**Product**
A robotic lawn mower for private gardens that works without a boundary wire.

**Who needs it and why**
- Owners of small and middle-sized gardens who want a short lawn without laying wire.
- One adult sets it up, carries it and looks after it.

**Mowing**
- Cuts a strip at least 180 mm wide.
- Cutting height covers at least 25 to 55 mm; the owner sets and reads it from above, without tools.
- Travels at 0.3 m/s or more and climbs 30 % slopes.
- Mows for 1.5 hours on a charge at an average of 45 W.

**Size and mass**
- At most 680 x 430 x 290 mm.
- At most 10.5 kg with battery.

**Must work with**
- Our existing dock: two sprung contacts 116 mm apart, touching about 165 mm above the ground, 3 A up to 21.5 V. The mower's supply is 18 V nominal.
- The satellite correction station beside that dock.

**Safety**
- IEC 60335-2-107. Blades stand still within 2 seconds of a stop, a lift or a tilt.
- The manual stop works wherever it is pressed, with no more than 30 N. It survives a slap of 150 N in its middle and 100 N near its side.
- Senses an obstacle ahead at no more than 30 N and survives running into a post at full speed.

**Environment and care**
- Stays outdoors all season in sun, rain and wet grass; hosed clean (IPX5).
- The owner changes blades and battery with a screwdriver.

**Business**
- 30,000 a year.
- Middle of the market: cost matters, but not ahead of safety or a full season's life.
- Processes and suppliers are open.

## Design

## What the slope and the charge demand

At the 10.5 kg limit the mower weighs 103 N. A 30 % slope takes 103 x 0.287 = 30 N, and I allow 10 N for drag in grass. On wheels of 105 mm radius that is 40 x 0.105 = 4.2 N m, or 2.1 N m a wheel with two driven. Each gearmotor gives 2.5 N m, 5 N m at peak, at 35 rpm. A 210 mm wheel then travels 0.66 m a turn, or 0.38 m/s, of which the controller uses 0.35.

With open windings a switched-off mower could roll down that slope. Two relays on the main board, closed without current, therefore short the windings of the drive motors, which then brake by themselves.

Mowing takes 45 W x 1.5 h = 68 Wh. Ten 18650 cells, five in series and two in parallel, hold 18 V x 5 Ah = 90 Wh. Five cells fill at 21 V, which the dock's 21.5 V reaches through a diode.

## Choices that set the layout

| Question | Chosen | Alternative | Why it loses |
|---|---|---|---|
| Drive | Two driven front wheels, two rear casters | Four driven wheels | Two more gearmotors add 1.4 kg and the casters save about 0.4 kg, so 10.5 kg is reached before the extra wheels |
| Which end leads | 210 mm wheels | 72 mm casters | Small wheels would meet ruts first |
| Blades | Three, swinging on a disc | Blades fixed to the disc | A stone would meet the disc's 25 J, not one blade's 0.8 J |
| Cutting height | The cutter moves inside the chassis | The whole body rises | The charging contacts would leave the dock's |
| Stop button | Rocks on two arms | Slides straight down | Pressed 55 mm off centre at a friction of 0.3, it jams unless guided over 2 x 0.3 x 55 = 33 mm, all the height under the key |
| Finding the way | Satellite receiver and stereo camera | Satellite alone | It can't see a toy or a hedgehog |

## One dry box under a loose skin

A tub and a chassis lid hold the motors, boards and vision computer. A 3.5 mm silicone cord in the tub's rim is squeezed by 0.8 mm under 16 screws; two dowels place the lid. The grey shell needn't be tight: it sheds rain, gives the shape and carries the camera head and the charging contacts. It sits on six towers. One cup locates it and a second clocks it; the others let their bosses lie 1.1 mm off, because two large mouldings never shrink alike.

The battery has its own bay, open from below behind a gasketed cover, so changing it leaves the chassis lid closed.

## Carrying a wheel outside a sealed wall

The gearmotors lie on one line, 98 mm long each, with 26 mm between them. A gearbox shouldn't carry the wheel, so a 12 mm axle runs in its own 6001 and 6901 bearings in a mount on the tub's side. If the mower's whole 93 N lands on one wheel, whose middle is 25 mm outside the 6901, the axle sees 2.3 N m, or 14 MPa at 12 mm diameter.

The gearbox turns the axle by a cross pin in an open slot, so no thrust goes back. At 5 N m each end of the pin carries at most 5 / 0.008 = 625 N; each of its two sections holds 3.16 kN. A lip seal closes the axle and an O-ring the mount.

## A cutter that moves 40 mm and stays sealed

The disc runs straight on a 65 W motor at 3,000 rpm. Blade tips at 100 mm radius cut 200 mm wide, at 31 m/s. Each 2.5 g blade pulls 0.0025 x 314² x 0.0825 = 20 N on its shoulder screw, which sits in a headed brass insert put in from above.

The motor hangs in a cup on two 8 mm rods. A Tr 14 x 4 screw in line with the rods raises it from 20 to 60 mm in ten turns; at 6 degrees of lead it locks itself. A rubber bellows joins cup and tub. The knob is under the top lid, beside a sight glass in which a pin shows the height.

A shield travels with the cup. Its rim reaches 6 mm below the blades at every height, and 19 slots up to 8 mm wide let grass in at the front.

## Feeling a post, a hand and a lift

The bumper slides 6 mm on two posts. Its springs start at 2 x 9 mm x 0.8 N/mm = 14 N and end at 24 N; magnets signal through the closed wall. At 0.35 m/s the mower carries ½ x 9.5 x 0.35² = 0.6 J, which the nose, at an estimated 16 N/mm, turns into 140 N. In line with a post I allow 320 N, and a strut behind each sleeve takes it into the tub's side.

The bumper feels nothing from the side or behind. The controller therefore brings the disc to rest before the mower reverses or turns on the spot, which costs some mowing time.

The stop button's arms hold a magnet each on a Hall switch. A press, a lost magnet or a broken lead all open the motor supply through a latch.

Each caster stem has 0.3 mm of play in its bushes before they are pressed in, so it drops 5 mm when the tail is lifted, and a sensor sees its magnet go.

## Materials and processes at 30,000 a year

| Pieces | Material | Process and what it asks |
|---|---|---|
| Shell, surround, top lid, stop button, camera cap, wheel covers and trims, knob | ASA | Injection moulding; keeps its colour in the sun unpainted |
| Tub, chassis lid, camera housing | PC-ABS | Injection moulding; 3 mm walls on the box, 2.4 on the housing |
| Bumper, skirt, shield, caster wheels | PP | Injection moulding; takes knocks |
| Motor cup, guide, disc, forks, battery cover | PA6-GF30 | Injection moulding; cup's sleeves and nut seat reamed |
| Motor mounts | PBT-GF30 | Injection moulding, bearing seats bored; takes up hardly any water |
| Wheel rims, all tyres | PP-GF30, TPE | Rims moulded over the hubs, tyres over rims and caster wheels |
| Camera window, sight glass | PC | Injection moulding, polished steel |
| Wheel hubs | Stainless steel | Sintering |
| Axles, disc hub, height screw | Stainless 303, aluminium 6061, acetal | Turning and milling or drilling |
| Caster stems and axles | Stainless 304 | Cold heading, clip grooves turned |
| Blades | Stainless 420 | Stamped, hardened, ground |
| Contacts | Brass | Stamped, nickel-plated |
| Heat sink | Aluminium A380 | Die casting |
| Bellows | EPDM | Compression moulding |
| Bumper and stop springs | Stainless 304 | Coiled |
| Keypad film, battery gasket and pad | PET, foam | Die-cut |
| Circuit boards | FR4 | Etched and placed |

Motors, bearings, seals, battery, camera module, computer, antenna and connectors are bought.

## Leads

The main board lies over the gearmotors with all plugs on top. The cutter's leads have a loop for the 40 mm stroke. Five sealed M12 connectors bring in the camera, charge, rain and two lift leads. The lid's leads can be plugged with it held 120 mm up.

## Building and servicing

The tub takes skirt, bumper, drives and casters, then bellows, guide and cutter carrier from above, then boards and seal. The chassis lid closes it and receives knob, stop button and top lid. The shell arrives with surround and camera fitted. Wheels, shield, disc, blades and battery come last, and so come off first. Blades have cross-recessed screws; the battery needs four screws and one plug.

## Check against the brief

| Target | Verdict |
|---|---|
| 680 x 430 x 290 mm | Met: 604 x 383 x 259 mm |
| 10.5 kg, carried by one adult | Met: 9.5 kg; there is a grip under the tail, whose strength is to be tested |
| 180 mm strip, 25 to 55 mm high | Met: 200 mm, 20 to 60 mm |
| Set and read from above | Met: knob and sight glass |
| 0.3 m/s | Met: 0.35 m/s |
| 30 % slope | Torque met; grip on wet grass to be tested |
| 1.5 h at 45 W | Charge met: 90 / 45 = 2 h from a new pack; whether the cutter motor stays cool enough has to be worked out |
| Dock and correction station | Contacts met: 116 mm apart, fins up to about 170 mm; radio link to be tested, once the buyer has said whether the station uses Wi-Fi or Bluetooth, the only data radios aboard; if neither, the mower needs another |
| Stop at 30 N anywhere | Met: 14 N at the springs, 23 N at the key's rear edge |
| Slaps of 150 and 100 N | Four ribs take them; to be tested |
| Obstacle at 30 N, post at full speed | Springs give 24 N; friction at the corners and the knock to be tested |
| Blades still in 2 s | Missed when the nose is lifted, until the front has its sensor; otherwise 0.0005 kg m² x 314 / 0.2 N m = 0.8 s, to be tested |
| IEC 60335-2-107, IPX5, a season outdoors | To be tested; the standard only once the front has its lift sensor |
| Blades and battery by screwdriver | Met |
| Middle-market cost | Not costed |

All these weak spots stay open. The last three have to be settled before release, and the first must be mended by then, a change that the model doesn't have yet:

- Raised by its nose, the mower is noticed only by the inertial unit, since the casters stay down. The front needs a lift sensor of its own that opens the motor supply when the drive wheels lose their load; how to fit it without breaching the dry box has to be worked out.
- There is no holding brake. The shorted drive motors slow a switched-off mower but may not hold it, so the creep left on a 30 % slope has to be tested.
- The lid's screws stand 120 mm apart across the tail and 112 mm beside the wheels, where the jet test will look first. If water gets in, the rim needs more screws there.
- The cutter motor is closed in and sheds heat slowly, so the controller slows it from 90 °C. Whether it mows for 1.5 hours on a hot day without slowing has to be worked out; if not, the motor cup must shed more heat.

design.py (build123d, millimetres) builds the pieces and their assembly, and ends with product, the parts list, where each made piece names the folder of its shop programs. Its other words: bodies: what moves as one, the first standing still; joins: how the copies of a body hold; joints: a tree, each at 0 in the pose drawn; stops: copies that meet at the end of a range; couples: gears, screws, belts and cables; rolls: how it runs on the floor; springs: their two ends; cables: drawn only; order: each copy with the way it comes from, and how far; show: about six seconds of the product at work; along: threaded on before the wire is fixed; yearly: how many are made in a year; spec: the ratings, loads, sizes and flows of such a product; drives: what moves each axis; tools: tool points with their payload. Part 1 of 4:

FILE: design.py
"""Robotic lawn mower: two driven front wheels, two casters, one cutting disc, stereo camera head.

X runs from the nose to the tail, the mower's left side is -Y, and the origin is on the ground under the drive axle.
"""

import math
from functools import cache

from build123d import *


# ---------------------------------------------------------------- mouldings and screws
WALL = 3.0  # shell, bumper, skirt, chassis lid
THIN = 2.4  # small covers
TUB_WALL = 3.0
DRAFT = 1.0
FINE_DRAFT = 0.6  # ribs, bosses and cores
SHUT_DRAFT = 3.5  # where steel shuts on steel
CORNER_R, THIN_CORNER_R, ROOT_R = 1.5, 1.2, 0.8  # inside corners of walls, of thin walls, and the roots of ribs and bosses
BIG = dict(d=4.2, boss=8.6, pilot=3.3, clear=4.6)  # thread-forming screws for housings
HEAVY = dict(d=4.8, boss=9.6, pilot=3.9, clear=5.2)  # thread-forming screws for the bumper
MID = dict(d=3.5, boss=7.2, pilot=2.8, clear=3.9)  # thread-forming screws for the main board
SMALL = dict(d=2.9, boss=6.2, pilot=2.3, clear=3.2)  # thread-forming screws for boards

# ---------------------------------------------------------------- shell
AXLE_Z = 105
ARCH_R = 115
CROWN_R = 500  # radius across the spine
# x, height of the spine's middle
SPINE = [(-215, 132), (-179, 153.5), (-142, 173.5), (-107, 190), (-72, 204), (-35, 217), (18, 231), (76, 242), (140, 249), (207, 253), (287, 253), (345, 247), (400, 233)]
# x, spine's edge y, valley y and its drop, fender crest y and z, shoulder y and z, foot y
DECK = [
    (-215, 50, 56, 1, 66, 127, 73, 119, 77),
    (-190, 82, 88, 1.5, 98, 138, 109, 126, 115),
    (-170, 97, 104, 2.5, 122, 149, 138, 131, 147),
    (-148, 103, 111, 4, 144, 166, 163, 142, 170),
    (-127, 105, 114, 5.5, 155, 185, 179, 158, 184),
    (-106, 106, 115, 7, 160, 201, 185, 176, 190),
    (-75, 107, 116, 8, 162, 216, 189, 198, 194),
    (-35, 107, 117, 9, 162, 227, 193, 216, 199),
    (5, 107, 119, 10, 161, 230, 197, 218, 204),
    (45, 107, 122, 12, 159, 226, 199, 207, 211),
    (96, 107, 125, 14, 154, 217, 198, 188, 218),
    (180, 106, 126, 15, 145, 216, 197, 178, 222),
    (270, 102, 121, 11, 136, 224, 192, 182, 220),
    (345, 92, 110, 7, 125, 225, 186, 180, 216),
    (400, 78, 96, 7, 112, 212, 178, 165, 210),
]
STATIONS = [-215, -202, -190, -179, -168, -156, -143, -129, -114, -97, -78, -57, -35, -10, 18, 47, 78, 112, 150, 192, 236, 280, 322, 362, 400]
FLANK_X = 118  # where the flank and the skirt leave the wheel arch
RAKE = 3.0  # the lines of flank and skirt rise toward the tail
# height at the arch, half width there, half width at the tail, x of the tail
FLANK = [(90, 185, 169, 387), (130, 184, 167, 385), (146, 180, 162, 381), (180, 179, 157, 376), (262, 175, 130, 358)]
FOOT_Z = 110  # lower edge ahead of the wheels
FLANK_FOOT_Z = 115
BROW_Z = 128  # upper edge of the slot over the bumper
BROW_HALF = (130, 154)  # half width of that slot at its top and at its foot
NOSE_X = -206
NOSE_R = 228  # in plan
NOSE_LEAN = 22
CONTACT_Y = 58
CONTACT_X = (-180, -141)  # ends of the raised seat
CONTACT_T = 2.0
CONTACT_FIN = [(-174, 143), (-174, 156), (-172, 164), (-164, 171), (-156, 169), (-151, 163), (-151, 143)]
CONTACT_FOOT = 17
RAIN_PINS = [(358.5, -7), (358.5, 7)]
RAIN_PIN = (4, 16, 245.6)  # ISO 8746: diameter, length, seat of the head

# ---------------------------------------------------------------- top surround, lid and stop button
LIFT = 5  # the black top stands this far over the shell
SURROUND = [(-130, 0, 300), (-112, 84, 22), (40, 93, 900), (230, 91, 900), (346, 79, 18), (354, 0, 400)]
SURROUND_SCREWS = [(-90, 70), (140, 78), (320, 55)]
SURROUND_CUPS = (15.4, 14.1, 15.4)  # the middle pair locates the surround, with 0.4 of play
LID = [(57, 62, 2), (150, 64, 900), (230, 60, 4), (232, 0, 400)]
LID_RIM = 8
LID_GAP = 1.0
HINGE_X, HINGE_Z, HINGE_D = 219, 248, 6
SADDLE_Y = 63.8
LID_TAIL = (18, 31)  # how far its cheeks reach under the hinge and behind it
LID_PULL = (86, 16)  # a notch for a fingertip behind the stop key: to x, half width
LID_REST = (72, 54, 232)  # magnet catch
CATCH_GAP = 1  # between its magnets, so that the lid lifts with about 8 N
LID_OPEN = 105  # past centre, so that it stays open
STOP_WINGS = [(24, 0, 400), (26, 51, 9), (55.5, 63, 3)]
STOP_KEY = [(29, 38, 4), (65, 38, 3)]
STOP_RIB_Y = 14  # under the key
STOP_RISE = (1.5, 9.5)  # wings and key over the black top
# The key rocks on two arms. Their tails hold a magnet each on a Hall switch, and lift it off when the key is pressed
STOP_X, STOP_PIVOT_X, STOP_TAIL_X = 44, 96, 146  # its springs, its pivot, its magnets
STOP_ARM_Y, STOP_ARM = 46, (2.4, 7, 6)  # thickness, depth under the pivot and over it
STOP_FOOT_Z, STOP_TURN = 226, 4.5  # height of its lower edge and of the pivot; degrees, which are 4 mm at the springs
STOP_STUB = (5, 60)  # diameter, y of its end
STOP_KEEPER = (STOP_PIVOT_X + 6.4, 57, STOP_FOOT_Z + STOP_STUB[0] / 2 + 0.15)  # a screwed washer over each stub
STOP_RESTS = [(25.2, 30), (53.5, 56)]  # ribs under its front wall and under each wing's back take a slap off the arms
STOP_SPRING = (8, 0.8, 25.5, 30)  # outside, wire, fitted and free length
STOP_MAGNET_Z = 208.0  # near enough to close the least sensitive Hall switch, which lets go after about half the stroke

# ---------------------------------------------------------------- camera head
HEAD_Z = (186, 204, 232)  # seat, sill, top of the black housing
HEAD = [
    [(-108, 0, 150), (-101, 45, 14), (-68, 53, 60), (-43, 47, 12)],
    [(-116, 0, 150), (-109, 52, 14), (-68, 61, 60), (-37, 54, 12)],
    [(-125, 0, 150), (-112, 62, 12), (-68, 65, 60), (-34, 57, 12)],
]
HEAD_SCREWS = [(-84, 34), (-56, 30)]  # into blind bosses
HEAD_VENT = (-55, 16, 3, 10)  # x, y, hole, membrane
HEAD_GATE = (-84, 0)  # the stub of its sprue stands in a hole in the surround
HEAD_DRAINS = [(-104, 24), (-43, 24)]  # at the edge of its pocket in the surround
WINDOW_X = -110
WINDOW_HALF = (43, 53)  # at the sill and at the top
WINDOW_FLARE = (12, 30)  # at the sides and at the sill
LENS_Y, LENS_Z, LENS_D = 32, 217, 13
CAP_Z = (232, 239.5, 246)  # lower edge, shoulder, top
CAP = [
    [(-128, 0, 150), (-114, 65, 11), (-68, 68, 60), (-31, 60, 12)],
    [(-125, 0, 150), (-111, 64, 11), (-68, 67, 60), (-31.2, 59, 12)],
    [(-92, 0, 150), (-86, 50, 9), (-64, 55, 60), (-40, 49, 9)],
]
CAP_SLOPE = 4  # the shoulder falls toward the brow
CAP_EAR = [(-90, 234), (-65, 209), (-53, 213.5), (-52, 223), (-40, 223), (-34, 234)]
CAP_PANEL = [(-80, 42, 5), (-47, 41, 5)]
CAP_SEAM = (-51, 1.2, 0.6)  # up each side behind the ear: x, width, depth
HEAD_RIM = [(WINDOW_X, 62.1, 4.5), *HEAD[2][2:]]
STEREO = (16, 88, 18)  # body of the stereo module

# ---------------------------------------------------------------- bumper and skirt
BUMPER_X = -212
BUMPER_Z = (64, 77, 101, 107.5)  # lower edge, top of the notch, foot and top of the chamfer
BUMPER_END = (-116, 189)
BUMPER_NOTCH = (80, 118)  # half widths at its top and its foot
BUMPER_TRAVEL = 6
BUMPER_WEB = (-170, 1.4)  # x and thickness of the free edge of the web behind its nose
POST_Y, POST_Z, POST_D = 129, 90, 10
POST_EAR_X = (-158, -128)  # ends of the sleeves on the tub
BUMPER_SEAT_X, EAR_SEAT_X = POST_EAR_X[0] - BUMPER_TRAVEL, -132  # where the springs bear
BUMPER_SPRING = (19, 1.2, EAR_SEAT_X - BUMPER_SEAT_X, 41)  # outside, wire, fitted and free length
BUMPER_MAGNET, RING_MAGNET = (-151.5, 80, 88), (6, 15, 5)  # its seat; bore, outside, thickness
SKIRT_Z = (60, 104, 113)  # lower edge, foot and top of the chamfer at the arch
SKIRT = [(FLANK_X - 2, 179), (FLANK_X + 9, 187), (230, 185, 900), (386, 173, 68), (392, 0, 600)]  # with a facet toward the wheel
SKIRT_LEDGE = 33
SKIRT_SCREWS = [(146, 163), (250, 157), (366, 72)]

# ---------------------------------------------------------------- drive wheels (z outward from the tyre's inner face)
WHEEL_Y = 151
WHEEL_R, TYRE_R, RIM_R = 105, 96, 91.7
TYRE_W = 34
LUGS = 24
LUG = (3.6, 7.5)  # thickness at the tip and at the root
WEB_Z = (15, 18)
HUB_Z, HUB_D = 6, 27
WHEEL_HUB = dict(teeth=8, root=9, tip=11, flange=13, hole=8.4, z=(12.5, 15))  # sintered and moulded in; z: its flange, whose top is level with the axle's shoulder
TRIM_Z = (25.4, 27.6, 35)  # back, face of the spokes, face of the ring
RING_R = (88.5, 91.6)
ACCENTS = 5
ACCENT = [(22, 3), (53, 8), (74, 3.8)]  # radius and half width along an accent
ACCENT_Z = 34
COVER_R = 87.7
COVER_Z = (30, 34, 41, 36)  # floor of the pockets, edge, ridge, hub
COVER_STAR = (82, 56)  # ridge at the accents and between them
HOOK = (10, 2, 0.7)  # width, thickness, barb, whose back slopes at 45 degrees
PRY_NOTCH = (8, 3, 172)  # for a blade, beside one hook: width, depth, angle

# ---------------------------------------------------------------- chassis
RIM_Z = 140  # top of the tub's flange
TUB = [(-132, 112, 32), (322, 90, 24)]  # inside, at the rim
SUMP_Z, FLOOR_Z = 61, 95  # inside of the deep front and of the floor over the cutter
STEP_X, TUB_CORNER_R = (30, 41), 3  # inside radius between the floors and the walls
FLANGE = [(-152, 112, 8), (-131, 113), (-131, 143, 6), (-72, 143, 8), (-52, 126, 10), (118, 121, 10), (128, 173, 8), (240, 168, 900), (375, 155, 60)]
TOWERS = [(-84, 133, 175), (175, 145, 195), (275, 136, 205)]  # where the shell is screwed down
TOWER_D, TOWER_CUP = 15, (9.1, 4)  # the cup on each takes a boss of the shell: bore, depth
# The middle left cup locates the shell, and the middle right one is a slot that clocks it. The other four are wide, and the screws stand in slots.
TOWER_DATUM, TOWER_SLIP = (TOWERS[1][0], -TOWERS[1][1]), 1.1  # how far each boss may lie toward that cup or away from it, beyond its play
SEAL_D, SEAL_SQUEEZE, SEAL_OFFSET = 3.5, 0.8, 4.4
LID_Z = RIM_Z + SEAL_D - SEAL_SQUEEZE  # underside of the chassis lid
LID_FLANGE, LID_SCREW_OFFSET = 18.2, 12.8
TUB_TAPER = (TUB[0][1] - TUB[1][1]) / (TUB[1][0] - TUB[0][0])
LID_SCREWS = [
    (TUB[0][0] - LID_SCREW_OFFSET, 26),
    *((x, TUB[0][1] - (x - TUB[0][0]) * TUB_TAPER + LID_SCREW_OFFSET) for x in (-100, -56, 56, 130, 205, 278)),
    (TUB[1][0] + LID_SCREW_OFFSET, 60),
]
LID_DOWELS = [(x, side * (TUB[0][1] - (x - TUB[0][0]) * TUB_TAPER + LID_SCREW_OFFSET)) for x, side in ((92, 1), (242, -1))]
DOWEL = (5, 9)  # diameter, height
DECK_Z, CONSOLE_Z = 162, 212  # the two levels of the chassis lid
CONSOLE = [(8, 76, 14), (286, 72, 20)]
GRIP = (356, 368, 48, 92)  # carrying grip under the tail, 31 behind the tub's wall: from x, to x, half width, lower edge
TROUGH = (8.5, 39, 206.8)  # lets a stop magnet down to its switch, and drains sideways: half width, from y, floor
GROMMET = dict(hole=10, flange=14, barb=11.2, lip=1.8, panel=2.2)
CAMERA_LEAD = (-66, 0)
CAMERA_LEAD_D, SENSOR_LEAD_D = 4.5, 3.2
# sealed sockets for the leads from outside, and the way in which each lead leaves its plug
PORTS = {
    "camera": ((-14, -40), (0, -1, 0)), "charge": ((-14, 40), (-1, 0, 0)), "rain": ((304, 0), (1, 0, 0)),
    "left lift": ((302, -48), (0, -1, 0)), "right lift": ((302, 48), (0, 1, 0)),
}
VENT_AT = (-30, 80)
PORT_PLACES = [*(at for at, _ in PORTS.values()), VENT_AT]
PORT = dict(d=12, tail=8, flange=17, seat=3, barrel=10, top=9, turn=15, arm=20)  # M12 x 1.5
PORT_RING, RING_GROOVE = (12, 1.5), (2, 1.15)  # the groove for a cord of 1.5: width, depth
CONTACT_SCREWS = [(-159, side * CONTACT_Y + CONTACT_FOOT - 5, CONTACT_FIN[0][1] + CONTACT_T) for side in (-1, 1)]
STEREO_X = WINDOW_X + THIN + 1.6 + STEREO[0] / 2

# ---------------------------------------------------------------- battery and boards
BAY = (-118, -42, 62, 103)  # from x, to x, half width, roof
BAY_X = (BAY[0] + BAY[1]) / 2
PACK = (74, 100, 40)  # ten 18650 cells with their protection board
PACK_Y = -11
RIBBON = (20, 44, 0.6)  # the pull ribbon under its middle: width, length, thickness
BAY_SCREWS = [(-108, 72.5), (-52, 72.5)]
COVER_GAP, COVER_RIBS = 2.6, (24, 7)  # ribs: from the middle, height
GASKET = (BAY[1] - BAY[0] + 0.6, 2 * BAY[2] + 0.6, 5, 4)  # closed-cell EPDM: length and width of the opening, frame, thickness
PAD = (44, 90, 11)  # soft polyurethane foam
SOCKET = (-80, 51, 22, 10)  # x, y, length, width
BOARD_T = 1.6
MAIN_BOARD = (-21, 131, 190, 140)  # x of its middle, underside, length, width
MAIN_SCREWS = [(-106, 52), (-52, 52), (64, 52)]
# where each lead is plugged in on the main board
PLUGS = {
    "battery": (-82, 61), "charge": (-108, 0), "cutter": (65, -13), "cutter halls": (68, 12), "panel": (46, 26), "computer": (68, 33), "rain": (68, -36),
    "left drive": (-16, -62), "left halls": (14, -63), "left bump": (-111, -32), "left lift": (42, -63),
    "right drive": (-16, 62), "right halls": (14, 63), "right bump": (-111, 32), "right lift": (42, 63),
}
HALL_BOARD = (40, 14, 18)  # length, width, screws apart
HALL_REACH = 24  # from the middle of its screws to the sensor
BUMP_SENSOR, LIFT_SENSOR_Z = (-100, 85, 78), 157  # on the sump's floor; over each caster's stem
LIFT_HOUSING = 6  # height of a potted lift sensor
PANEL_BOARD = (114, 202.3, 92, 104)  # x of its middle, top face, length, width
PANEL_SCREWS = [(88, 32), (154, 30)]
KEYS_X, KEYS_Y, KEY_D = 104, (-24, -8, 8, 24), 13
DISPLAY = (134, 30, 38, 6)  # x of its middle, length, width, height
KEYPAD = (90, 164, 36, 0.18)  # from x, to x, half width, thickness
ANTENNA = (254, 196, 54, 44)  # x of its middle, top of the ground plane, side, screws apart
SINK = (283, 58, 84, 3, 7)  # x of its middle, length, width, plate, height of the posts
SINK_SCREWS = [(260, 36), (306, 36)]
SINK_OPENING = (266, 300, 28)

# ---------------------------------------------------------------- wheel drives (z outward from the gearbox's face)
GEARBOX_Y = 111
COLLAR_Y, COLLAR_D = 127, 53  # face and bore of the collar on the tub
MOUNT_SCREWS = [(18, 34), (-18, 34)]  # up, along
MOUNT_Z = (16, 20, 44)  # flange from, to, nose
GEARMOTOR = dict(d=42, length=98, flange=52, holes=44, pilot=5, shaft=8, out=20)
WAVE_WASHER = (23, 27.6, 0.3, 1.4)  # bore, outside, sheet, working height; it stands 3.4 free, and presses with 40 N
# The 6901 is pressed home and locates the axle. The 6001 slides in its seat, with the wave washer behind it.
GEARBOX_BEARING = dict(inner=17.1, outer=17.7, d=28, width=8, z=GEARMOTOR["pilot"] + WAVE_WASHER[3], seat=28.02, room=0.6)  # 6001
WHEEL_BEARING = dict(inner=15.8, outer=16.4, d=24, width=6, z=29, seat=23.96, room=0)  # 6901
LIP_SEAL = (22, 7)
AXLE_D, AXLE_FLATS, AXLE_COLLAR = 12, 9, 15.5
AXLE_Z_ENDS = (1, 45.5, WHEEL_Y - GEARBOX_Y + WHEEL_HUB["z"][1], 70)  # inner end, start of the flats, shoulder on which the wheel's hub is clamped, outer end
AXLE_RELIEF = (6.2, 2)
AXLE_SOCKET, AXLE_SLOT = 8.1, (3.1, 5)  # loose on the gearbox's shaft, whose pin drives it by an open slot: width, depth
DRIVE_PIN = (3, 12, 3.5)  # ISO 8752: diameter, length, z
SCREW_SEAL = (4.1, 7.2, 1)  # bonded seal M4
MOUNT_RING = (54, 2)

# ---------------------------------------------------------------- cutter
CUTTER_X = 152
CUT_Z, CUT_TRAVEL = 40, 20  # cuts from 20 to 60
WELL = (56, 122)  # inside radius and top of the well in the tub
GUIDE_Z = (WELL[1] + 1.6, 127)
GUIDE_SCREW_R = 67
LEAD_X, LEAD_D, LEAD_PITCH = 54, 14, 4  # Tr 14 x 4
ROD_AT, ROD, SLEEVE_BORE = (LEAD_X, 32), (8, 80), 8.2  # in line with the screw, so that its push can't lock the sleeves
LEAD_Z = (127, 136, 198, 203, 206, 217, 226)  # foot, thread from, to, collar from, to, flats from, top
LEAD_FOOT, LEAD_COLLAR, LEAD_NECK, LEAD_END, LEAD_FLATS = 8, 16, 10, 9, 6.5
LEAD_PLAY = 0.6  # end play over the collar, and under the knob
# The knob's O-ring slides over the screw's thinner end, and a cone on the screw and one in the chassis lid lead it in.
KNOB_SEAL = dict(cord=2, bore=13.2, floor=212.4, cone=215, angle=15, gland=12.8)  # heights of its recess's floor and of the cones' start; the knob's gland keeps it down
NUT, NUT_SEAT, NUT_LEAD = (20, 16), 19.9, 0.6
CUP_R, CUP_Z = 40, (72, 159, 183)  # floor, underside of the arms, top of the sleeves
CUTTER_MOTOR = dict(d=50, length=62, pilot=22, holes=36, shaft=8, flat=3.5, out=21)
CUTTER_RING = (44, 1.5)
SHIELD_R, SHIELD_Z, SHIELD_SCREW_R = 107, (CUT_Z - 6, 68, 70.4), 30  # its rim reaches 6 under the blades
COMB = (19, 7.5, 8, 14)  # slots that let grass in at the front, and no finger: count, degrees apart, width, height
BELLOWS_R = (43, 52)
SHAFT_BORE = 8.02  # H7 for the motor's shaft
HUB = dict(spigot=16, flange=40, boss=18, z=(49, 52, 59, 67), holes=29, set=63)
DISC_R, DISC_Z = 88, 41.2
BLADES, BLADE_R = 3, 77
BLADE = (35, 18, 0.6, 12, 5.8)  # length, width, thickness, hole from the inner end, hole
BLADE_BEVEL, BLADE_LAND, BLADE_CORNER = 17, 0.05, 1
INSERT = (5.6, 8, 7.1, 0.8)  # its hole, which a knurl of 6.3 melts into; length; head, which lies on top of the disc, and its thickness
HUB_SEAT_Z = CUP_Z[0] + 3 - CUTTER_MOTOR["out"]  # the end of the motor's shaft
KNOB = (36, 217, 231)
# A pin on the carrier rises in a sight glass beside the knob, and its top shows the cutting height.
GAUGE_AT, GAUGE_Z, GAUGE_PIN = (31.5, -31), 231, (6, 70)  # from the cutter's axis; top of the pin as drawn; diameter, length
GLASS = dict(d=12, spigot=10.8, bore=7.6, z=(206.5, 210.4, 251.4, 252.6), tick=5)  # z: foot, shoulder, roof, top

# ---------------------------------------------------------------- casters
CASTER_X, CASTER_Y, CASTER_TRAIL = 311, 116, 21
CASTER_R, CASTER_W, CASTER_RIM_R = 36, 26, 31.5
FORK_Z = (74, 77, 90)  # crown from, to, top of its boss
FORK_HALF = (14.3, 18)
CASTER_PIN = dict(d=5.9, head=9, crown=1.6, groove=5, wide=0.75, play=0.3, end=1.5)  # for a DIN 6799 size 5
STEM_D, STEM_PLAY, STEM_TOP, STEM_DROP = 10, 0.3, 152, 5  # loose in its pressed-in bushes, so that it drops by its own weight
STEM_MAGNET, CLIP_GROOVE = (6, 3), (8, 1.05)  # DIN 6799 size 8
CLIP_ROOM = 12  # radius that the chassis lid leaves free for the clip to fall
LIFT_SENSOR = (CASTER_X + HALL_REACH, CASTER_Y, LIFT_SENSOR_Z)
BUSH = (12, 10, 18, 1)  # outside, length, flange, its thickness
CLIP_Z = RIM_Z + BUSH[3] + STEM_DROP


# ================================================================ shapes that many pieces use
UP, DOWN, BACK, AHEAD = (0, 0, 1), (0, 0, -1), (1, 0, 0), (-1, 0, 0)
SIDES = (-1, 1)


def tan(degrees):
    return math.tan(math.radians(degrees))


def polar(radius, degrees, centre=(0, 0)):
    return centre[0] + radius * math.cos(math.radians(degrees)), centre[1] + radius * math.sin(math.radians(degrees))


def both(points):
    """Each point on the left side and on the right."""
    return [(p[0], side * p[1], *p[2:]) for p in points for side in SIDES]


def along(rows, x):
    """The values of a table at x, on a smooth curve through its rows."""
    k = min(max(sum(row[0] <= x for row in rows) - 1, 0), len(rows) - 2)

    def slope(i, j):
        steps = [(b[0] - a[0], (b[j] - a[j]) / (b[0] - a[0])) for a, b in zip(rows[max(i - 1, 0):i + 1], rows[max(i - 1, 0) + 1:i + 2])]
        return sum(rate / h for h, rate in steps) / sum(1 / h for h, _ in steps)

    h = rows[k + 1][0] - rows[k][0]
    t = (x - rows[k][0]) / h
    return [(1 + 2 * t) * (1 - t) ** 2 * rows[k][j] + t * (1 - t) ** 2 * h * slope(k, j) + t * t * (3 - 2 * t) * rows[k + 1][j] + t * t * (t - 1) * h * slope(k + 1, j) for j in range(1, len(rows[0]))]


def mirrored(half):
    """A whole outline from its half at +y."""
    return [*half, *((p[0], -p[1], *p[2:]) for p in reversed(half) if p[1])]


def outline(corners, inset=0.0, plane=Plane.XY):
    """A closed wire through corners (x, y, radius), drawn in by inset."""
    points = [Vector(c[0], c[1]) for c in corners]
    turn = math.copysign(1, sum(a.cross(b).Z for a, b in zip(points, points[1:] + points[:1])))
    bends = []
    for k, p in enumerate(points):
        a, b = (p - points[k - 1]).normalized(), (points[(k + 1) % len(points)] - p).normalized()
        inward = Vector(-a.Y - b.Y, a.X + b.X) * turn
        p = p + inward * (inset / (1 + a.dot(b)))
        radius = corners[k][2] if len(corners[k]) > 2 else 0
        if radius:
            radius = max(radius - inset * turn * math.copysign(1, a.cross(b).Z), 0.4)
            half = math.acos(a.dot(b)) / 2
            reach = radius * math.tan(half)
            bends.append([p - a * reach, p + (b - a).normalized() * (radius / math.cos(half) - radius), p + b * reach])
        else:
            bends.append([p])
    edges = []
    for bend, following in zip(bends, bends[1:] + bends[:1]):
        if len(bend) == 3:
            edges.append(Edge.make_three_point_arc(*map(plane.from_local_coords, bend)))
        edges.append(Edge.make_line(plane.from_local_coords(bend[-1]), plane.from_local_coords(following[0])))
    return Wire(edges)


def stack(corners, *levels, plane=Plane.XY):
    """A solid ruled through levels (height, inset) of one outline."""
    return Solid.make_loft([outline(corners, inset, plane.offset(z)) for z, inset in levels], ruled=True)


def slab(corners, root, tip, inset=0.0, draft=DRAFT, plane=Plane.XY):
    """An outline raised from the height root to the height tip, narrowing by its draft."""
    if not draft:
        return Solid.extrude(Face(outline(corners, inset, plane.offset(root))), plane.z_dir * (tip - root))
    return stack(corners, (root, inset), (tip, inset + abs(tip - root) * tan(draft)), plane=plane)


def slot(d, slip, plane):
    """The wire round a hole that is drawn out by slip each way along the plane's x."""
    if not slip:
        return Wire.make_circle(d / 2, plane)
    at = lambda side, x, y: plane.from_local_coords((side * (slip + x * d / 2), side * y * d / 2))
    return Wire([edge for s in SIDES for edge in (Edge.make_three_point_arc(at(s, 0, -1), at(s, 1, 0), at(s, 0, 1)), Edge.make_line(at(s, 0, 1), at(-s, 0, -1)))])


def oblong(x0, x1, y0, y1, radius=0.0):
    return [(x0, y0, radius), (x1, y0, radius), (x1, y1, radius), (x0, y1, radius)]


def block(x0, x1, y0, y1, z0, z1):
    return Solid.make_box(abs(x1 - x0), abs(y1 - y0), abs(z1 - z0), Plane((min(x0, x1), min(y0, y1), min(z0, z1))))


def rod(at, way, d, length):
    return Solid.make_cylinder(d / 2, length, Plane(at, z_dir=way))


def cone(at, way, d0, d1, length):
    return Solid.make_cone(d0 / 2, d1 / 2, length, Plane(at, z_dir=way))


def boss(tip, way, d, length, draft=FINE_DRAFT):
    """A drafted boss, d across at its tip, whose root lies along way."""
    return cone(tip, way, d, d + 2 * length * tan(draft), length)


def turned(profile, at=(0, 0, 0), way=UP):
    """A profile of (radius, height) revolved about an axis."""
    ring = Solid.revolve(Face(Wire.make_polygon([(r, 0, z) for r, z in profile])), 360, Axis.Z)
    return ring.moved(Plane(at, z_dir=way).location)


def bore(mouth, way, d, depth, lead=0.5, draft=0.0):
    """A hole with a lead-in chamfer at its mouth."""
    return turned([(0, 0), (d / 2 + lead, 0), (d / 2, lead), (d / 2 - depth * tan(draft), depth), (0, depth)], mouth, way)


def pilot(mouth, way, screw, depth):
    """The cored hole for a thread-forming screw."""
    return bore(mouth, way, screw["pilot"] + 0.1, depth, 0.5, 0.55)


def ring_groove(ring, z, way):
    """The groove for an O-ring (bore, cord) in a face at the height z."""
    r, (width, depth) = sum(ring) / 2, RING_GROOVE
    return turned([corner[:2] for corner in oblong(r - width / 2, r + width / 2, 0, depth)], (0, 0, z), way)


def rib(a, b, root, tip, thick=1.6):
    """A drafted rib from the point a to the point b, thick at its tip."""
    run = Vector(*b) - Vector(*a)
    plane = Plane((*a, 0), x_dir=run, z_dir=UP)
    return slab(oblong(0, run.length, -thick / 2, thick / 2), tip, root, draft=-FINE_DRAFT, plane=plane)


def around(shape, count, first=0.0):
    return [shape.rotate(Axis.Z, first + 360 * k / count) for k in range(count)]


def roots(shape, *heights):
    """The inside corners in which walls, ribs and bosses stand on the level faces at these heights."""
    faces, found = [(face, face.center().Z) for face in shape.faces()], []
    for level, z in faces:
        if level.is_planar and abs(out := level.normal_at().Z) > 0.9999 and any(abs(z - height) < 0.01 for height in heights):
            standing = {edge for face, middle in faces if (middle - z) * out > 0.1 for edge in face.edges()}
            found += [edge for edge in level.edges() if edge in standing]
    return ShapeList(found)


def rooted(builder, features, radius=ROOT_R):
    """Adds ribs or bosses to the piece in hand, and rounds their roots."""
    add(features)
    fillet(builder.edges(Select.NEW), radius)


def rim_of(shape, way):
    """The edges round the largest face that looks along way."""
    return max((face for face in shape.faces() if face.normal_at().dot(Vector(way)) > 0.8), key=lambda face: face.area).outer_wire().edges()


def coved(room, radius, way=UP):
    """A room whose ceiling, or floor, runs into its walls with a radius."""
    return room.solid().fillet(radius, rim_of(room, way))


def eased(corners, least):
    """An outline whose corners have the radius least, or more."""
    return [(x, y, max(radius, least)) for x, y, radius in corners]


# ================================================================ the outer surfaces
def spine(x, y=0.0):
    """Height of the shell's spine."""
    return along(SPINE, x)[0] - y * y / (2 * CROWN_R)


def deck_points(x):
    """Half of the shell's section at x: the control points from the spine's middle to the foot."""
    edge, valley, drop, crest, crest_z, shoulder, shoulder_z, foot = along(DECK, x)
    return [Vector(0, y, z) for y, z in [(0, 2 * spine(x) - spine(x, edge)), (edge, spine(x, edge)), (valley, spine(x, edge) - drop), (crest, crest_z), (shoulder, shoulder_z), (foot, 85)]]


def deck_section(x, depth):
    """The section at x, depth under the outer surface: a crowned spine, a bevel, a hollow, the fender's crest and its flank."""
    points, ahead, behind, moved = deck_points(x), deck_points(x - 1), deck_points(x + 1), []
    normals = [Vector(0, a.Z - b.Z, b.Y - a.Y).normalized() for a, b in zip(points, points[1:])]
    normals = [Vector(0, -normals[0].Y, normals[0].Z), *normals, normals[-1]]
    for k, p in enumerate(points):
        out = (normals[k] + normals[k + 1]).normalized()
        steep = min(math.hypot(1, out.dot(behind[k] - ahead[k]) / 2), 1.7)
        moved.append(p - out * (depth * steep / out.dot(normals[k])) + Vector(x, 0, 0))
    top, edge, valley, crest, shoulder, foot = moved
    foot = Vector(x, foot.Y, 85 - depth)
    joints = [edge + (top - edge) * 0.025, edge + (valley - edge) * 0.25, valley + (crest - valley) * 0.9, crest + (shoulder - crest) * 0.14, foot]
    right = list(zip(joints, (edge, valley, crest, shoulder), joints[1:]))
    flip = lambda p: Vector(p.X, -p.Y, p.Z)
    curves = [*([flip(p) for p in reversed(c)] for c in reversed(right)), (flip(joints[0]), top, joints[0]), *right]
    return Wire([*(Edge.make_bezier(*c) for c in curves), Edge.make_line(foot, flip(foot))])


def raked(z):
    """The plane that rises toward the tail from the height z at the wheel arch."""
    return Plane((0, 0, z - FLANK_X * tan(RAKE)), x_dir=(1, 0, tan(RAKE)), z_dir=(-tan(RAKE), 0, 1))


def flank(depth):
    """The body in plan: the flanks with their steps, and the tail. Ahead of the axle it stands clear of the fenders."""
    rings = []
    for z, arch, rear, tail in FLANK:
        half = [(-260, 250), (-20, 250), (FLANK_X - 22, arch + 1, 40), (235, (arch + rear) / 2 + 3, 700), (tail - 4, rear - 3, 64), (tail + 1, 0, 600)]
        rings.append(outline(mirrored(half), depth, raked(z)))
    return Solid.make_loft(rings, ruled=True).fuse(block(-250, -30, -240, 240, 60, 150)).clean()


def prow(depth):
    """The leaning band round the nose."""
    rings = []
    for z in (70, 290):
        x = NOSE_X + (z - BROW_Z) * tan(NOSE_LEAN) + depth * 1.15
        left, right = ((x + 230 ** 2 / (2 * NOSE_R), y, z) for y in (-230, 230))
        rings.append(Wire([Edge.make_bezier(left, (x - 230 ** 2 / (2 * NOSE_R), 0, z), right), *Wire.make_polygon([right, (450, 230, z), (450, -230, z), left], close=False).edges()]))
    return Solid.make_loft(rings, ruled=True)


@cache
def body(depth):
    """The shell as a solid, depth under its outer surface."""
    deck = Solid.make_loft([deck_section(x, depth) for x in STATIONS])
    return (deck & flank(depth) & prow(depth)).solid()


@cache
def under_shell():
    """All that lies under the shell's lower edge: the wheel arches, the slot over the bumper and the raked foot of the flanks."""
    edge = [(-300, 0), (-300, FOOT_Z), (0, FOOT_Z), (0, FLANK_FOOT_Z - FLANK_X * tan(RAKE) + 2), (FLANK_X - 10, FLANK_FOOT_Z - 10 * tan(RAKE)), (500, FLANK_FOOT_Z + (500 - FLANK_X) * tan(RAKE)), (500, 0)]
    arches = [rod((0, side * WHEEL_Y - side * 6, AXLE_Z), (0, side, 0), 2 * ARCH_R, 155) for side in SIDES]
    slot = slab(mirrored([(100, BROW_HALF[1] + 13), (BROW_Z, BROW_HALF[0])]), -300, -140, draft=0, plane=Plane((0, 0, 0), x_dir=UP, z_dir=BACK))
    return slab(edge, -300, 300, draft=0, plane=Plane.XZ).fuse(*arches, slot).clean()


@cache
def crown(lift):
    """All that lies under the spine's surface, raised by lift."""
    rings = []
    for x in STATIONS[5:]:
        rise = lift * math.hypot(1, (spine(x + 1) - spine(x - 1)) / 2)
        left, right = (x, -120, spine(x, 120) + rise), (x, 120, spine(x, 120) + rise)
        rings.append(Wire([Edge.make_bezier(left, (x, 0, 2 * spine(x) - spine(x, 120) + rise), right), *Wire.make_polygon([right, (x, 120, 120), (x, -120, 120), left], close=False).edges()]))
    return Solid.make_loft(rings)


def head(inset):
    """The camera housing as a solid, inset under its outer surface."""
    heights = (HEAD_Z[0] + max(inset, 0), HEAD_Z[1], HEAD_Z[2])
    flare = 0.45 * max(inset, 0)
    return Solid.make_loft([outline(mirrored(half), inset - flare * (k == 0), Plane.XY.offset(z)) for k, (half, z) in enumerate(zip(HEAD, heights))], ruled=True)


def cup_floor(x, y):
    """Height at which a boss of the top surround stands in its cup in the shell."""
    return round(spine(x, y) - 9)


# ================================================================ shell and what it carries
def shell_openings():
    tails = HINGE_X + LID_TAIL[1] + 6
    camera = slab(mirrored([(-115, 59, 30), (-29, 66, 16)]), 260, 170, draft=FINE_DRAFT)
    console = slab(mirrored([(10, 71, 10), (tails, 72, 4), (tails, 50, 4), (242, 50, 4)]), 270, 205, draft=FINE_DRAFT)
    return [camera, console]


def shell_room():
    """The room under the shell, whose creases behind the nose and the tail are rounded"""
    room = body(WALL)
    nose, tail = (lambda p: p.X < -150 and p.Z > BROW_Z), (lambda p: p.X > 355 and p.Z > 220)
    return room.fillet(CORNER_R, [edge for edge in room.edges() if nose(edge @ 0.5) or tail(edge @ 0.5)])


def shell_cups(inset):
    """The sunken seats for the top surround's bosses, inset above their lower face."""
    return [boss((x, side * y, cup_floor(x, y) - WALL + inset), UP, d - 2 * inset * 0.85, 30, DRAFT) for (x, y), d in zip(SURROUND_SCREWS, SURROUND_CUPS) for side in SIDES]


def contact_seat(y):
    return slab(oblong(*CONTACT_X, y - 4.2, y + 4.2, 4), 140, 180, draft=FINE_DRAFT)


@cache
def make_shell():
    with BuildPart() as shell:
        add(body(0))
        add(shell_room(), mode=Mode.SUBTRACT)
        add(under_shell(), mode=Mode.SUBTRACT)
        # bosses for the chassis towers, the contacts and the rain pins, and cups for the top surround
        rooted(shell, Part([boss((x, y, z), UP, BIG["boss"], 45) for x, y, z in both(TOWERS)]) & body(WALL * 0.45))
        posts = [boss(at, UP, SMALL["boss"], 30) for at in CONTACT_SCREWS]
        posts += [boss((x, y, RAIN_PIN[2] - RAIN_PIN[1] + 5), UP, 8, 20) for x, y in RAIN_PINS]
        rooted(shell, Part(posts + shell_cups(0)) & body(WALL * 0.45))
        add([boss((x, y, RAIN_PIN[2]), DOWN, 7.4, 3) for x, y in RAIN_PINS])
        # raised seats round the charging contacts
        add((Part([contact_seat(side * CONTACT_Y) for side in SIDES]) & body(-1.0)) - body(WALL * 0.45))
        add(shell_openings() + shell_cups(WALL), mode=Mode.SUBTRACT)
        holes = [rod((x, y, cup_floor(x, y) + 1), DOWN, BIG["clear"], 6) for x, y in both(SURROUND_SCREWS)]
        holes += [pilot((x, y, z), UP, BIG, 14) for x, y, z in both(TOWERS)]
        holes += [pilot(at, UP, SMALL, spine(*at[:2]) - at[2] - 4.5) for at in CONTACT_SCREWS]
        holes += [block(CONTACT_FIN[0][0] - 0.2, CONTACT_FIN[-1][0] + 0.2, side * CONTACT_Y - CONTACT_T / 2 - 0.15, side * CONTACT_Y + CONTACT_T / 2 + 0.15, 140, 180) for side in SIDES]
        holes += [rod((x, y, 220), UP, RAIN_PIN[0] - 0.08, 40) for x, y in RAIN_PINS]
        add(holes, mode=Mode.SUBTRACT)
    return shell.part


def surround_plan(inset):
    return slab(mirrored(SURROUND), 165, 270, inset - 1.0)


def head_pocket():
    """The pocket for the camera head as a solid, with its wall."""
    return head(-0.5 - THIN).fuse(slab(mirrored(HEAD[0]), HEAD_Z[0], HEAD_Z[0] - THIN, -0.5 - THIN, draft=24)).solid()


def console_opening():
    """The opening for the stop button and the lid."""
    half = [*STOP_WINGS[:2], (STOP_WINGS[2][0], STOP_WINGS[2][1] + 0.3, 6), LID[1], (LID[2][0] + 1.8, *LID[2][1:]), (LID[3][0] + 1.8, *LID[3][1:])]
    return slab(mirrored(half), 220, 270, -LID_GAP, draft=0)


def head_drains():
    """They let the rain out of the pocket round the camera head."""
    return [boss((x, y, HEAD_Z[0] - THIN - 2), UP, 4, 11, DRAFT) for x, y in both(HEAD_DRAINS)]


@cache
def make_surround():
    with BuildPart() as surround:
        add((surround_plan(0) & crown(LIFT)) - crown(0.4))
        # the room under it, which runs round the pocket for the camera head
        room = coved(surround_plan(THIN) & crown(LIFT - THIN), THIN_CORNER_R) - head_pocket()
        ceiling = max(room.faces().filter_by(lambda face: face.normal_at().Z > 0.8), key=lambda face: face.area)
        add(head_pocket() & crown(LIFT - THIN / 2))
        add(room.solid().fillet(THIN_CORNER_R, ceiling.inner_wires()[0].edges()), mode=Mode.SUBTRACT)
        # bosses, and pads over the hinge
        posts = [boss((x, y, cup_floor(x, y)), UP, BIG["boss"], 20) for x, y in both(SURROUND_SCREWS)]
        posts += [rib((HINGE_X - 5, side * (SADDLE_Y + 1)), (HINGE_X + 5, side * (SADDLE_Y + 1)), 260, HINGE_Z + HINGE_D / 2 + 0.25, 4) for side in SIDES]
        add(Part(posts) & crown(LIFT - THIN / 2))
        add([coved(head(-0.5), THIN_CORNER_R, DOWN), console_opening()], mode=Mode.SUBTRACT)
        add([pilot((x, y, cup_floor(x, y)), UP, BIG, 11) for x, y in both(SURROUND_SCREWS)], mode=Mode.SUBTRACT)
        add([rod((x, y, HEAD_Z[0] + 1), DOWN, SMALL["clear"], 5) for x, y in both(HEAD_SCREWS)], mode=Mode.SUBTRACT)
        add([*(rod((*at, HEAD_Z[0] + 1), DOWN, d, 5) for at, d in ((CAMERA_LEAD, 15), (HEAD_VENT[:2], 8), (HEAD_GATE, 10))), *head_drains()], mode=Mode.SUBTRACT)
    return surround.part


def lid_plan(inset, least=0):
    notch = [(STOP_KEY[1][0] + 1.6, STOP_KEY[1][1] + 1.6, 3), (LID[0][0], STOP_KEY[1][1] + 1.6, 1)]
    return slab(mirrored(eased([*notch, *LID], least)), 225, 270, inset - 0.35)


def cheek_y(x):
    """The middle of the lid's cheek, which follows its side."""
    (x0, y0, _), (x1, y1, _) = LID[1:3]
    return y0 + (y1 - y0) * (x - x0) / (x1 - x0) - 1.7


def under_lid(*without):
    """All that lies under the lid's rim and inside it."""
    inside = lid_plan(1) & crown(LIFT - THIN / 2)
    return crown(LIFT - LID_RIM + 0.5).fuse(inside.cut(*without) if without else inside)


def lid_cheek(side):
    """A deep rib under the hinge. Its tail swings down, and stands upright against a block when the lid is open."""
    under, behind = LID_TAIL
    start, end, low = HINGE_X - 35, HINGE_X + behind, HINGE_Z - under
    profile = [(start, 262), (start, HINGE_Z - 2), (HINGE_X - 6, low), (HINGE_X, low), (end, low + behind * tan(LID_OPEN - 90)), (end + 0.3, 262)]
    blade = rib((start + 0.5, side * cheek_y(start + 0.5)), (end + 2, side * cheek_y(end + 2)), 258, low - 1, 2.6)
    return blade & slab(profile, -80, 80, draft=0, plane=Plane.XZ) & under_lid()


def lid_pull():
    return slab(oblong(LID[0][0], LID_PULL[0], -LID_PULL[1], LID_PULL[1], 6), 262, 230)


@cache
def make_lid():
    x, y, z = LID_REST
    with BuildPart() as lid:
        add((lid_plan(0) & crown(LIFT)) - crown(LIFT - LID_RIM))
        add(coved(lid_plan(2, 4) & crown(LIFT - THIN), THIN_CORNER_R), mode=Mode.SUBTRACT)
        add(lid_pull(), mode=Mode.SUBTRACT)
        # cheeks with the hinge stubs, and two feet that hold the catch magnets
        inner = cheek_y(HINGE_X)
        add([lid_cheek(side) for side in SIDES])
        add([rod((HINGE_X, side * inner, HINGE_Z), (0, side, 0), HINGE_D, SADDLE_Y + 2.2 - inner) for side in SIDES])
        add(Part([boss((x, side * y, z), UP, 9.6, 20) for side in SIDES]) & crown(LIFT - THIN / 2))
        # ribs from cheek to cheek
        add([rib((HINGE_X + step, -inner), (HINGE_X + step, inner), 262, HINGE_Z - 5, 1.4) & crown(LIFT - THIN / 2) for step in (-4, 4)])
        add([turned([(0, 0), (3.35, 0), (3.05, 0.3), (3.05, 3), (2.4, 3), (2.3, 8.5), (0, 8.5)], (x, side * y, z)) for side in SIDES], mode=Mode.SUBTRACT)
    return lid.part


def stop_wings(inset, corners=STOP_WINGS):
    return slab(mirrored(corners), STOP_FOOT_Z - inset, 260, inset) & crown(LIFT + STOP_RISE[0] - inset)


def stop_key(inset, corners=STOP_KEY):
    return stack(mirrored(corners), (STOP_FOOT_Z - inset, inset), (239, inset + 0.3), (258, inset + 5.5)) & crown(LIFT + STOP_RISE[1] - inset)


@cache
def stop_body(inset):
    return (stop_wings(inset) + stop_key(inset)).solid()


def stop_room(wall):
    """The room in the button: cells between its ribs, whose corners are rounded with half the wall"""
    low, back = STOP_FOOT_Z - wall - 1, STOP_WINGS[2][0] - 1
    ribs = [rib((0, side * STOP_RIB_Y), (80, side * STOP_RIB_Y), 262, low, 1.2) for side in SIDES]
    key = stop_key(wall, [corner[:2] for corner in STOP_KEY]).cut(*ribs, rib((back, -50), (back, 50), 262, low, 1.2))
    wings = stop_wings(wall, eased(STOP_WINGS, 2 * wall)).cut(*ribs)
    square = lambda cell: [edge for edge in cell.edges() if abs((edge % 0.5).Z) > 0.8 and abs(edge.center().Y) < STOP_KEY[1][1]]
    return [cell.fillet(wall / 2, [*rim_of(cell, UP), *square(cell)]) for cell in (*wings.solids(), *key.solids())]


def stop_arm(y):
    """One arm with its stub and the cup for its magnet."""
    thick, under, over = STOP_ARM
    out = math.copysign(1, y)
    wide = oblong(STOP_X + 5.6, STOP_TAIL_X - 3, y - thick / 2, y + thick / 2)
    cup = [(0, TROUGH[2]), (4.2, TROUGH[2]), (4.7, TROUGH[2] + 0.5), (4.9, STOP_FOOT_Z), (4.8, STOP_FOOT_Z + over), (0, STOP_FOOT_Z + over)]
    return [
        stack(wide, (STOP_FOOT_Z - under, 0), (STOP_FOOT_Z, -0.1), (STOP_FOOT_Z + over, 0)),
        turned([(0, 0), (STOP_STUB[0] / 2, 0), (STOP_STUB[0] / 2, STOP_STUB[1] - abs(y) - 0.5), (STOP_STUB[0] / 2 - 0.5, STOP_STUB[1] - abs(y)), (0, STOP_STUB[1] - abs(y))], (STOP_PIVOT_X, y, STOP_FOOT_Z), (0, out, 0)),
        turned(cup, (STOP_TAIL_X, y, 0)),
    ]


@cache
def make_stop_button():
    arms, seat, mouth = [side * STOP_ARM_Y for side in SIDES], STOP_FOOT_Z + 0.5, STOP_FOOT_Z + STOP_ARM[2]
    with BuildPart() as button:
        add(stop_body(0))
        add(stop_room(2), mode=Mode.SUBTRACT)
        # spring seats, and the two arms, which run on inside it to the seats
        rooted(button, [boss((STOP_X, y, seat), UP, 13.2, 25) & stop_body(1) for y in arms])
        add([rib((STOP_X + 5.5, y), (STOP_WINGS[2][0], y), 250, STOP_FOOT_Z, STOP_ARM[0] + 0.2) & stop_body(1) for y in arms])
        add([piece for y in arms for piece in stop_arm(y)])
        add([bore((STOP_X, y, seat), UP, STOP_SPRING[0] + 1.4, CONSOLE_Z + STOP_SPRING[2] - seat, draft=2) for y in arms], mode=Mode.SUBTRACT)
        # the magnets' pockets are closed underneath, so that none can drop onto its switch
        pocket = [(0, STOP_MAGNET_Z), (3.05, STOP_MAGNET_Z), (3.05, STOP_MAGNET_Z + 3), (3.3, mouth - 0.4), (3.7, mouth), (0, mouth)]
        add([turned(pocket, (STOP_TAIL_X, y, 0)) for y in arms], mode=Mode.SUBTRACT)
    return button.part


# ================================================================ camera head
def window_recess(reach=24):
    """The recess for the window, flaring toward the front."""
    rings, lean = [], (WINDOW_HALF[1] + 3 - WINDOW_HALF[0]) / (HEAD_Z[2] + 7 - HEAD_Z[1])
    for depth in (0, reach):
        wider, lower = (depth * tan(angle) for angle in WINDOW_FLARE)
        half = [(HEAD_Z[1] + 1 - lower, WINDOW_HALF[0] + wider - lower * lean, 4), (HEAD_Z[2] + 8, WINDOW_HALF[1] + 3 + wider)]
        rings.append(outline(mirrored(half), plane=Plane((WINDOW_X - depth, 0, 0), x_dir=UP, z_dir=BACK)))
    return Solid.make_loft(rings, ruled=True)


def head_room(wall):
    """The room in the housing, behind the drafted back of the window's recess."""
    ahead = [(-150, 180), (WINDOW_X + wall + 0.6, 180), (WINDOW_X + wall - 0.1, 240), (-150, 240)]
    return (head(wall) - slab(ahead, -80, 80, draft=0, plane=Plane.XZ)).solid()


@cache
def make_camera_housing():
    floor = HEAD_Z[0] + THIN
    with BuildPart() as housing:
        add(coved(head(0), THIN_CORNER_R + THIN, DOWN))
        add(coved(head_room(THIN), THIN_CORNER_R, DOWN), mode=Mode.SUBTRACT)
        add(window_recess(), mode=Mode.SUBTRACT)
        add([rod((WINDOW_X - 1, side * LENS_Y, LENS_Z), BACK, LENS_D + 0.6, 5) for side in SIDES], mode=Mode.SUBTRACT)
        # a seat for the grommet, blind bosses for the screws, and holes for the lead and the vent
        add(boss((*CAMERA_LEAD, HEAD_Z[0] + WALL), DOWN, GROMMET["flange"] + 2, WALL - THIN, 30))
        add([boss((x, y, floor + 12), DOWN, SMALL["boss"], 13) for x, y in both(HEAD_SCREWS)])
        add([pilot((x, y, HEAD_Z[0]), UP, SMALL, 12.4) for x, y in both(HEAD_SCREWS)], mode=Mode.SUBTRACT)
        add([rod((*CAMERA_LEAD, floor + 1), DOWN, GROMMET["hole"], 5), rod((*HEAD_VENT[:2], floor + 1), DOWN, HEAD_VENT[2], 5)], mode=Mode.SUBTRACT)
    return housing.part

def cap_body(inset):
    heights = (CAP_Z[0] - 30, CAP_Z[0], CAP_Z[1] - inset * 0.8, CAP_Z[2] - inset)
    insets = (inset - 30 * tan(DRAFT), inset, inset, inset * 0.3)
    planes = [Plane.XY.offset(z) for z in heights]
    planes[2] = Plane((0, 0, heights[2] - CAP[1][2][0] * tan(CAP_SLOPE)), x_dir=(1, 0, tan(CAP_SLOPE)), z_dir=(-tan(CAP_SLOPE), 0, 1))
    return Solid.make_loft([outline(mirrored(half), k, plane) for half, plane, k in zip([CAP[0], *CAP], planes, insets)], ruled=True)


def under_cap():
    """All that lies under the cap's lower edge, which runs down round an ear on each side."""
    ears = [slab(CAP_EAR, side * 45, side * 80, draft=0, plane=Plane.XZ) for side in SIDES]
    return block(-200, 30, -120, 120, 150, CAP_Z[0]).cut(*ears)


@cache
def make_camera_cap():
    with BuildPart() as cap:
        add(cap_body(0))
        add(cap_body(2.2), mode=Mode.SUBTRACT)
        add(under_cap(), mode=Mode.SUBTRACT)
        add(slab(mirrored(CAP_PANEL), CAP_Z[2], CAP_Z[2] - 0.5, draft=30), mode=Mode.SUBTRACT)
        x, wide, deep = CAP_SEAM
        add([rib((x, side * 54), (x, side * 80), CAP_Z[2] + 1, HEAD_Z[1], wide) - cap_body(deep) for side in SIDES], mode=Mode.SUBTRACT)
        # a wall that is bonded all round onto the housing's rim, and bosses for the stereo module
        posts = [slab(mirrored(HEAD_RIM), HEAD_Z[2], CAP_Z[2], 1, -FINE_DRAFT).cut(slab(mirrored(HEAD_RIM), HEAD_Z[2], CAP_Z[2], THIN, FINE_DRAFT)).solid()]
        posts += [boss((STEREO_X, side * 16, LENS_Z + STEREO[2] / 2), UP, SMALL["boss"], 25) for side in SIDES]
        add(Part(posts) & cap_body(1.1))
        add([pilot((STEREO_X, side * 16, LENS_Z + STEREO[2] / 2), UP, SMALL, 16) for side in SIDES], mode=Mode.SUBTRACT)
    return cap.part


@cache
def make_camera_window():
    """Lies flat; z = 0 is its glued face, x is up."""
    top = HEAD_Z[2] - HEAD_Z[1] - 1.7
    with BuildPart() as window:
        add(slab(mirrored([(0, WINDOW_HALF[0] - 0.3, 4), (top, WINDOW_HALF[1] - 0.8, 1)]), 0, 1.5, draft=0))
    return window.part


# ================================================================ bumper and skirt
def bow(y, depth=0.0):
    """x of the bumper's face at y, depth behind it."""
    slope = y / 270 + (y / 332) ** 3
    return BUMPER_X + y * y / 540 + (y / 110) ** 4 + depth * math.hypot(1, slope)


def bumper_ring(z, fang, cheek, recess, depth, back):
    """The bumper's outline at the height z. Between the fangs its face stands back by recess."""
    tilt = lambda x, y: Vector(x, y, z + (x - BUMPER_X) * tan(0.7))
    corner = BUMPER_END[1] - 4 - depth * 0.85
    face = lambda y, extra=0.0: tilt(bow(abs(y), depth) + extra, y)
    end = lambda side: tilt(back, side * (BUMPER_END[1] - depth + (back - BUMPER_END[0]) * tan(2)))
    knee = lambda side: tilt(bow(corner, depth) + 7, side * (BUMPER_END[1] - 0.8 - depth))
    edges = [Edge.make_three_point_arc(face(-cheek, recess), face(0, recess), face(cheek, recess)), Edge.make_line(end(1), end(-1))]
    for s in SIDES:
        edges += [Edge.make_line(face(s * cheek, recess), face(s * fang)), Edge.make_spline([face(s * (fang + (corner - fang) * k / 3)) for k in range(4)])]
        edges += [Edge.make_line(face(s * corner), knee(s)), Edge.make_line(knee(s), end(s))]
    return Wire(edges)


def bumper_body(depth, back, drop=0):
    low, _, shoulder, top = BUMPER_Z
    rows = [(low - 4, BUMPER_NOTCH[1] + 5, BUMPER_NOTCH[1] - 22, 17, depth - 1), (shoulder - depth * 0.4, 72, 62, 0, depth), (top - depth, 71, 61, 0, depth * 0.55 + 5)]
    rows = [(low - drop, *rows[0][1:])] * bool(drop) + rows
    return Solid.make_loft([bumper_ring(*row, back) for row in rows], ruled=True)


def bumper_lip(depth, back):
    """The wall that closes the slot under the shell's nose, as a solid from depth behind its face to back."""
    rings = []
    for z, half, setback in ((BUMPER_Z[3] - 2, BROW_HALF[1] - 14, 13), (BROW_Z - 1.5, BROW_HALF[0] - 7, 8.5)):
        half += depth
        face = [(bow(abs(y), setback + depth), y, z) for y in (-half, -half / 2, 0, half / 2, half)]
        rings.append(Wire([Edge.make_spline(face), *Wire.make_polygon([face[-1], (back, half, z), (back, -half, z), face[0]], close=False).edges()]))
    return Solid.make_loft(rings, ruled=True)


def under_bumper():
    low, notch = BUMPER_Z[:2]
    half = [(20, 230), (low, 230), (low, BUMPER_NOTCH[1]), (notch, BUMPER_NOTCH[0] + 8)]
    return slab(mirrored(half), -260, -60, draft=0, plane=Plane((0, 0, 0), x_dir=UP, z_dir=BACK))


def bumper_mouth():
    """What is cut from the bumper's top, so that a ledge stays."""
    face = [(bow(abs(y), 14.6), y, 100) for y in (-168, -120, -60, 0, 60, 120, 168)]
    ring = Wire([Edge.make_spline(face), *Wire.make_polygon([face[-1], (-90, 176, 100), (-90, -176, 100), face[0]], close=False).edges()])
    return Solid.extrude(Face(ring), (0, 0, 15))


@cache
def make_bumper():
    with BuildPart() as bumper:
        add(bumper_body(0, BUMPER_END[0]))
        add([bumper_body(WALL, -100), bumper_mouth(), under_bumper()], mode=Mode.SUBTRACT)
        add(bumper_lip(0, -140) - bumper_lip(THIN, -130))
        # guide posts, crossed fins that seat the springs and end the travel, and bosses for the magnets
        posts = [boss((POST_EAR_X[1], side * POST_Y, POST_Z), AHEAD, POST_D - 0.4, 80, 0.5) for side in SIDES]
        posts += [boss((BUMPER_MAGNET[0], side * BUMPER_MAGNET[1], BUMPER_MAGNET[2]), AHEAD, HEAVY["boss"], 70, 0.5) for side in SIDES]
        fin = oblong(-1, 1, -BUMPER_SPRING[0] / 2 - 0.5, BUMPER_SPRING[0] / 2 + 0.5)
        posts += [slab(fin, BUMPER_SEAT_X, -200, draft=-0.5, plane=Plane((0, side * POST_Y, POST_Z), x_dir=way, z_dir=BACK)) for side in SIDES for way in ((0, 1, 0), UP)]
        # a web that carries a knock on the nose out to the posts
        web = oblong(-POST_Y, POST_Y, -BUMPER_WEB[1] / 2, BUMPER_WEB[1] / 2)
        posts += [slab(web, BUMPER_WEB[0], BUMPER_X, draft=-0.5, plane=Plane((0, 0, POST_Z), x_dir=(0, 1, 0), z_dir=BACK))]
        add([post & bumper_body(WALL / 2, -100) for post in posts])
        add([pilot((POST_EAR_X[1], side * POST_Y, POST_Z), AHEAD, HEAVY, 46) for side in SIDES], mode=Mode.SUBTRACT)
        add([pilot(at, AHEAD, HEAVY, 60) & bumper_body(WALL - 0.4, -100) for at in both([BUMPER_MAGNET])], mode=Mode.SUBTRACT)
    return bumper.part


def skirt_body(depth):
    low, shoulder, top = SKIRT_Z
    corners = mirrored(SKIRT)
    return Solid.make_loft([outline(corners, depth, Plane.XY.offset(low - depth)), outline(corners, depth + 1, raked(shoulder - depth * 0.4)), outline(corners, depth * 0.6 + 7, raked(top - depth))], ruled=True)


def skirt_mouth():
    """The skirt is open toward the chassis and toward the wheels, and round the grip."""
    (_, front), (x, middle, _), (tail, rear, _) = SKIRT[1:4]
    half = [(60, front - SKIRT_LEDGE), (x, middle - SKIRT_LEDGE - 2, 900), (tail - SKIRT_LEDGE, rear - SKIRT_LEDGE, 35), (tail - SKIRT_LEDGE, GRIP[2] + 4, 3), (GRIP[1] + 4, GRIP[2] + 4, 6)]
    return slab(mirrored(half), 140, 50, draft=FINE_DRAFT)


@cache
def make_skirt():
    with BuildPart() as skirt:
        add(skirt_body(0))
        add([skirt_body(WALL), skirt_mouth()], mode=Mode.SUBTRACT)
        # bosses up to the tub's flange
        add(Part([boss((x, y, RIM_Z - TUB_WALL), DOWN, BIG["boss"], 30) for x, y in both(SKIRT_SCREWS)]) - skirt_body(WALL / 2))
        add([pilot((x, y, RIM_Z - TUB_WALL), DOWN, BIG, RIM_Z - TUB_WALL - SKIRT_Z[2] - (x - FLANK_X) * tan(RAKE)) for x, y in both(SKIRT_SCREWS)], mode=Mode.SUBTRACT)
    return skirt.part


# ================================================================ drive wheels
def accent_outline():
    return mirrored(ACCENT)


def hub_teeth():
    """The outline of the wheel's hub, whose teeth carry the torque into the rim."""
    count, root, tip = WHEEL_HUB["teeth"], WHEEL_HUB["root"], WHEEL_HUB["tip"]
    return [(*polar(r, 360 * (k + part) / count), 0.8) for k in range(count) for r, part in ((root, -0.3), (tip, -0.17), (tip, 0.17), (root, 0.3))]


def hub_socket(low, high):
    """The room for the axle's two flats."""
    return rod((0, 0, low), UP, AXLE_D + 0.1, high - low) & block(-AXLE_FLATS / 2 - 0.05, AXLE_FLATS / 2 + 0.05, -AXLE_D, AXLE_D, low, high)


def hub_body():
    low, high = WHEEL_HUB["z"]
    return slab(hub_teeth(), HUB_Z, WEB_Z[1], draft=0).fuse(rod((0, 0, low), UP, 2 * WHEEL_HUB["flange"], high - low)).clean()


def hub_hole():
    """The socket with its lead-in, and the hole for the thread."""
    half = AXLE_FLATS / 2 + 0.05
    flats = stack(oblong(-half, half, -AXLE_D, AXLE_D), (HUB_Z, -0.5), (HUB_Z + 0.5, 0))
    lead = flats & cone((0, 0, HUB_Z), UP, AXLE_D + 1.1, AXLE_D + 0.1, 0.5)
    return hub_socket(HUB_Z, WHEEL_HUB["z"][1]).fuse(lead, rod((0, 0, HUB_Z), UP, WHEEL_HUB["hole"], WEB_Z[1] - HUB_Z)).clean()


@cache
def make_wheel_hub():
    """The nut clamps its end wall on the axle's shoulder, steel on steel."""
    with BuildPart() as hub:
        add(hub_body())
        add(hub_hole(), mode=Mode.SUBTRACT)
    return hub.part
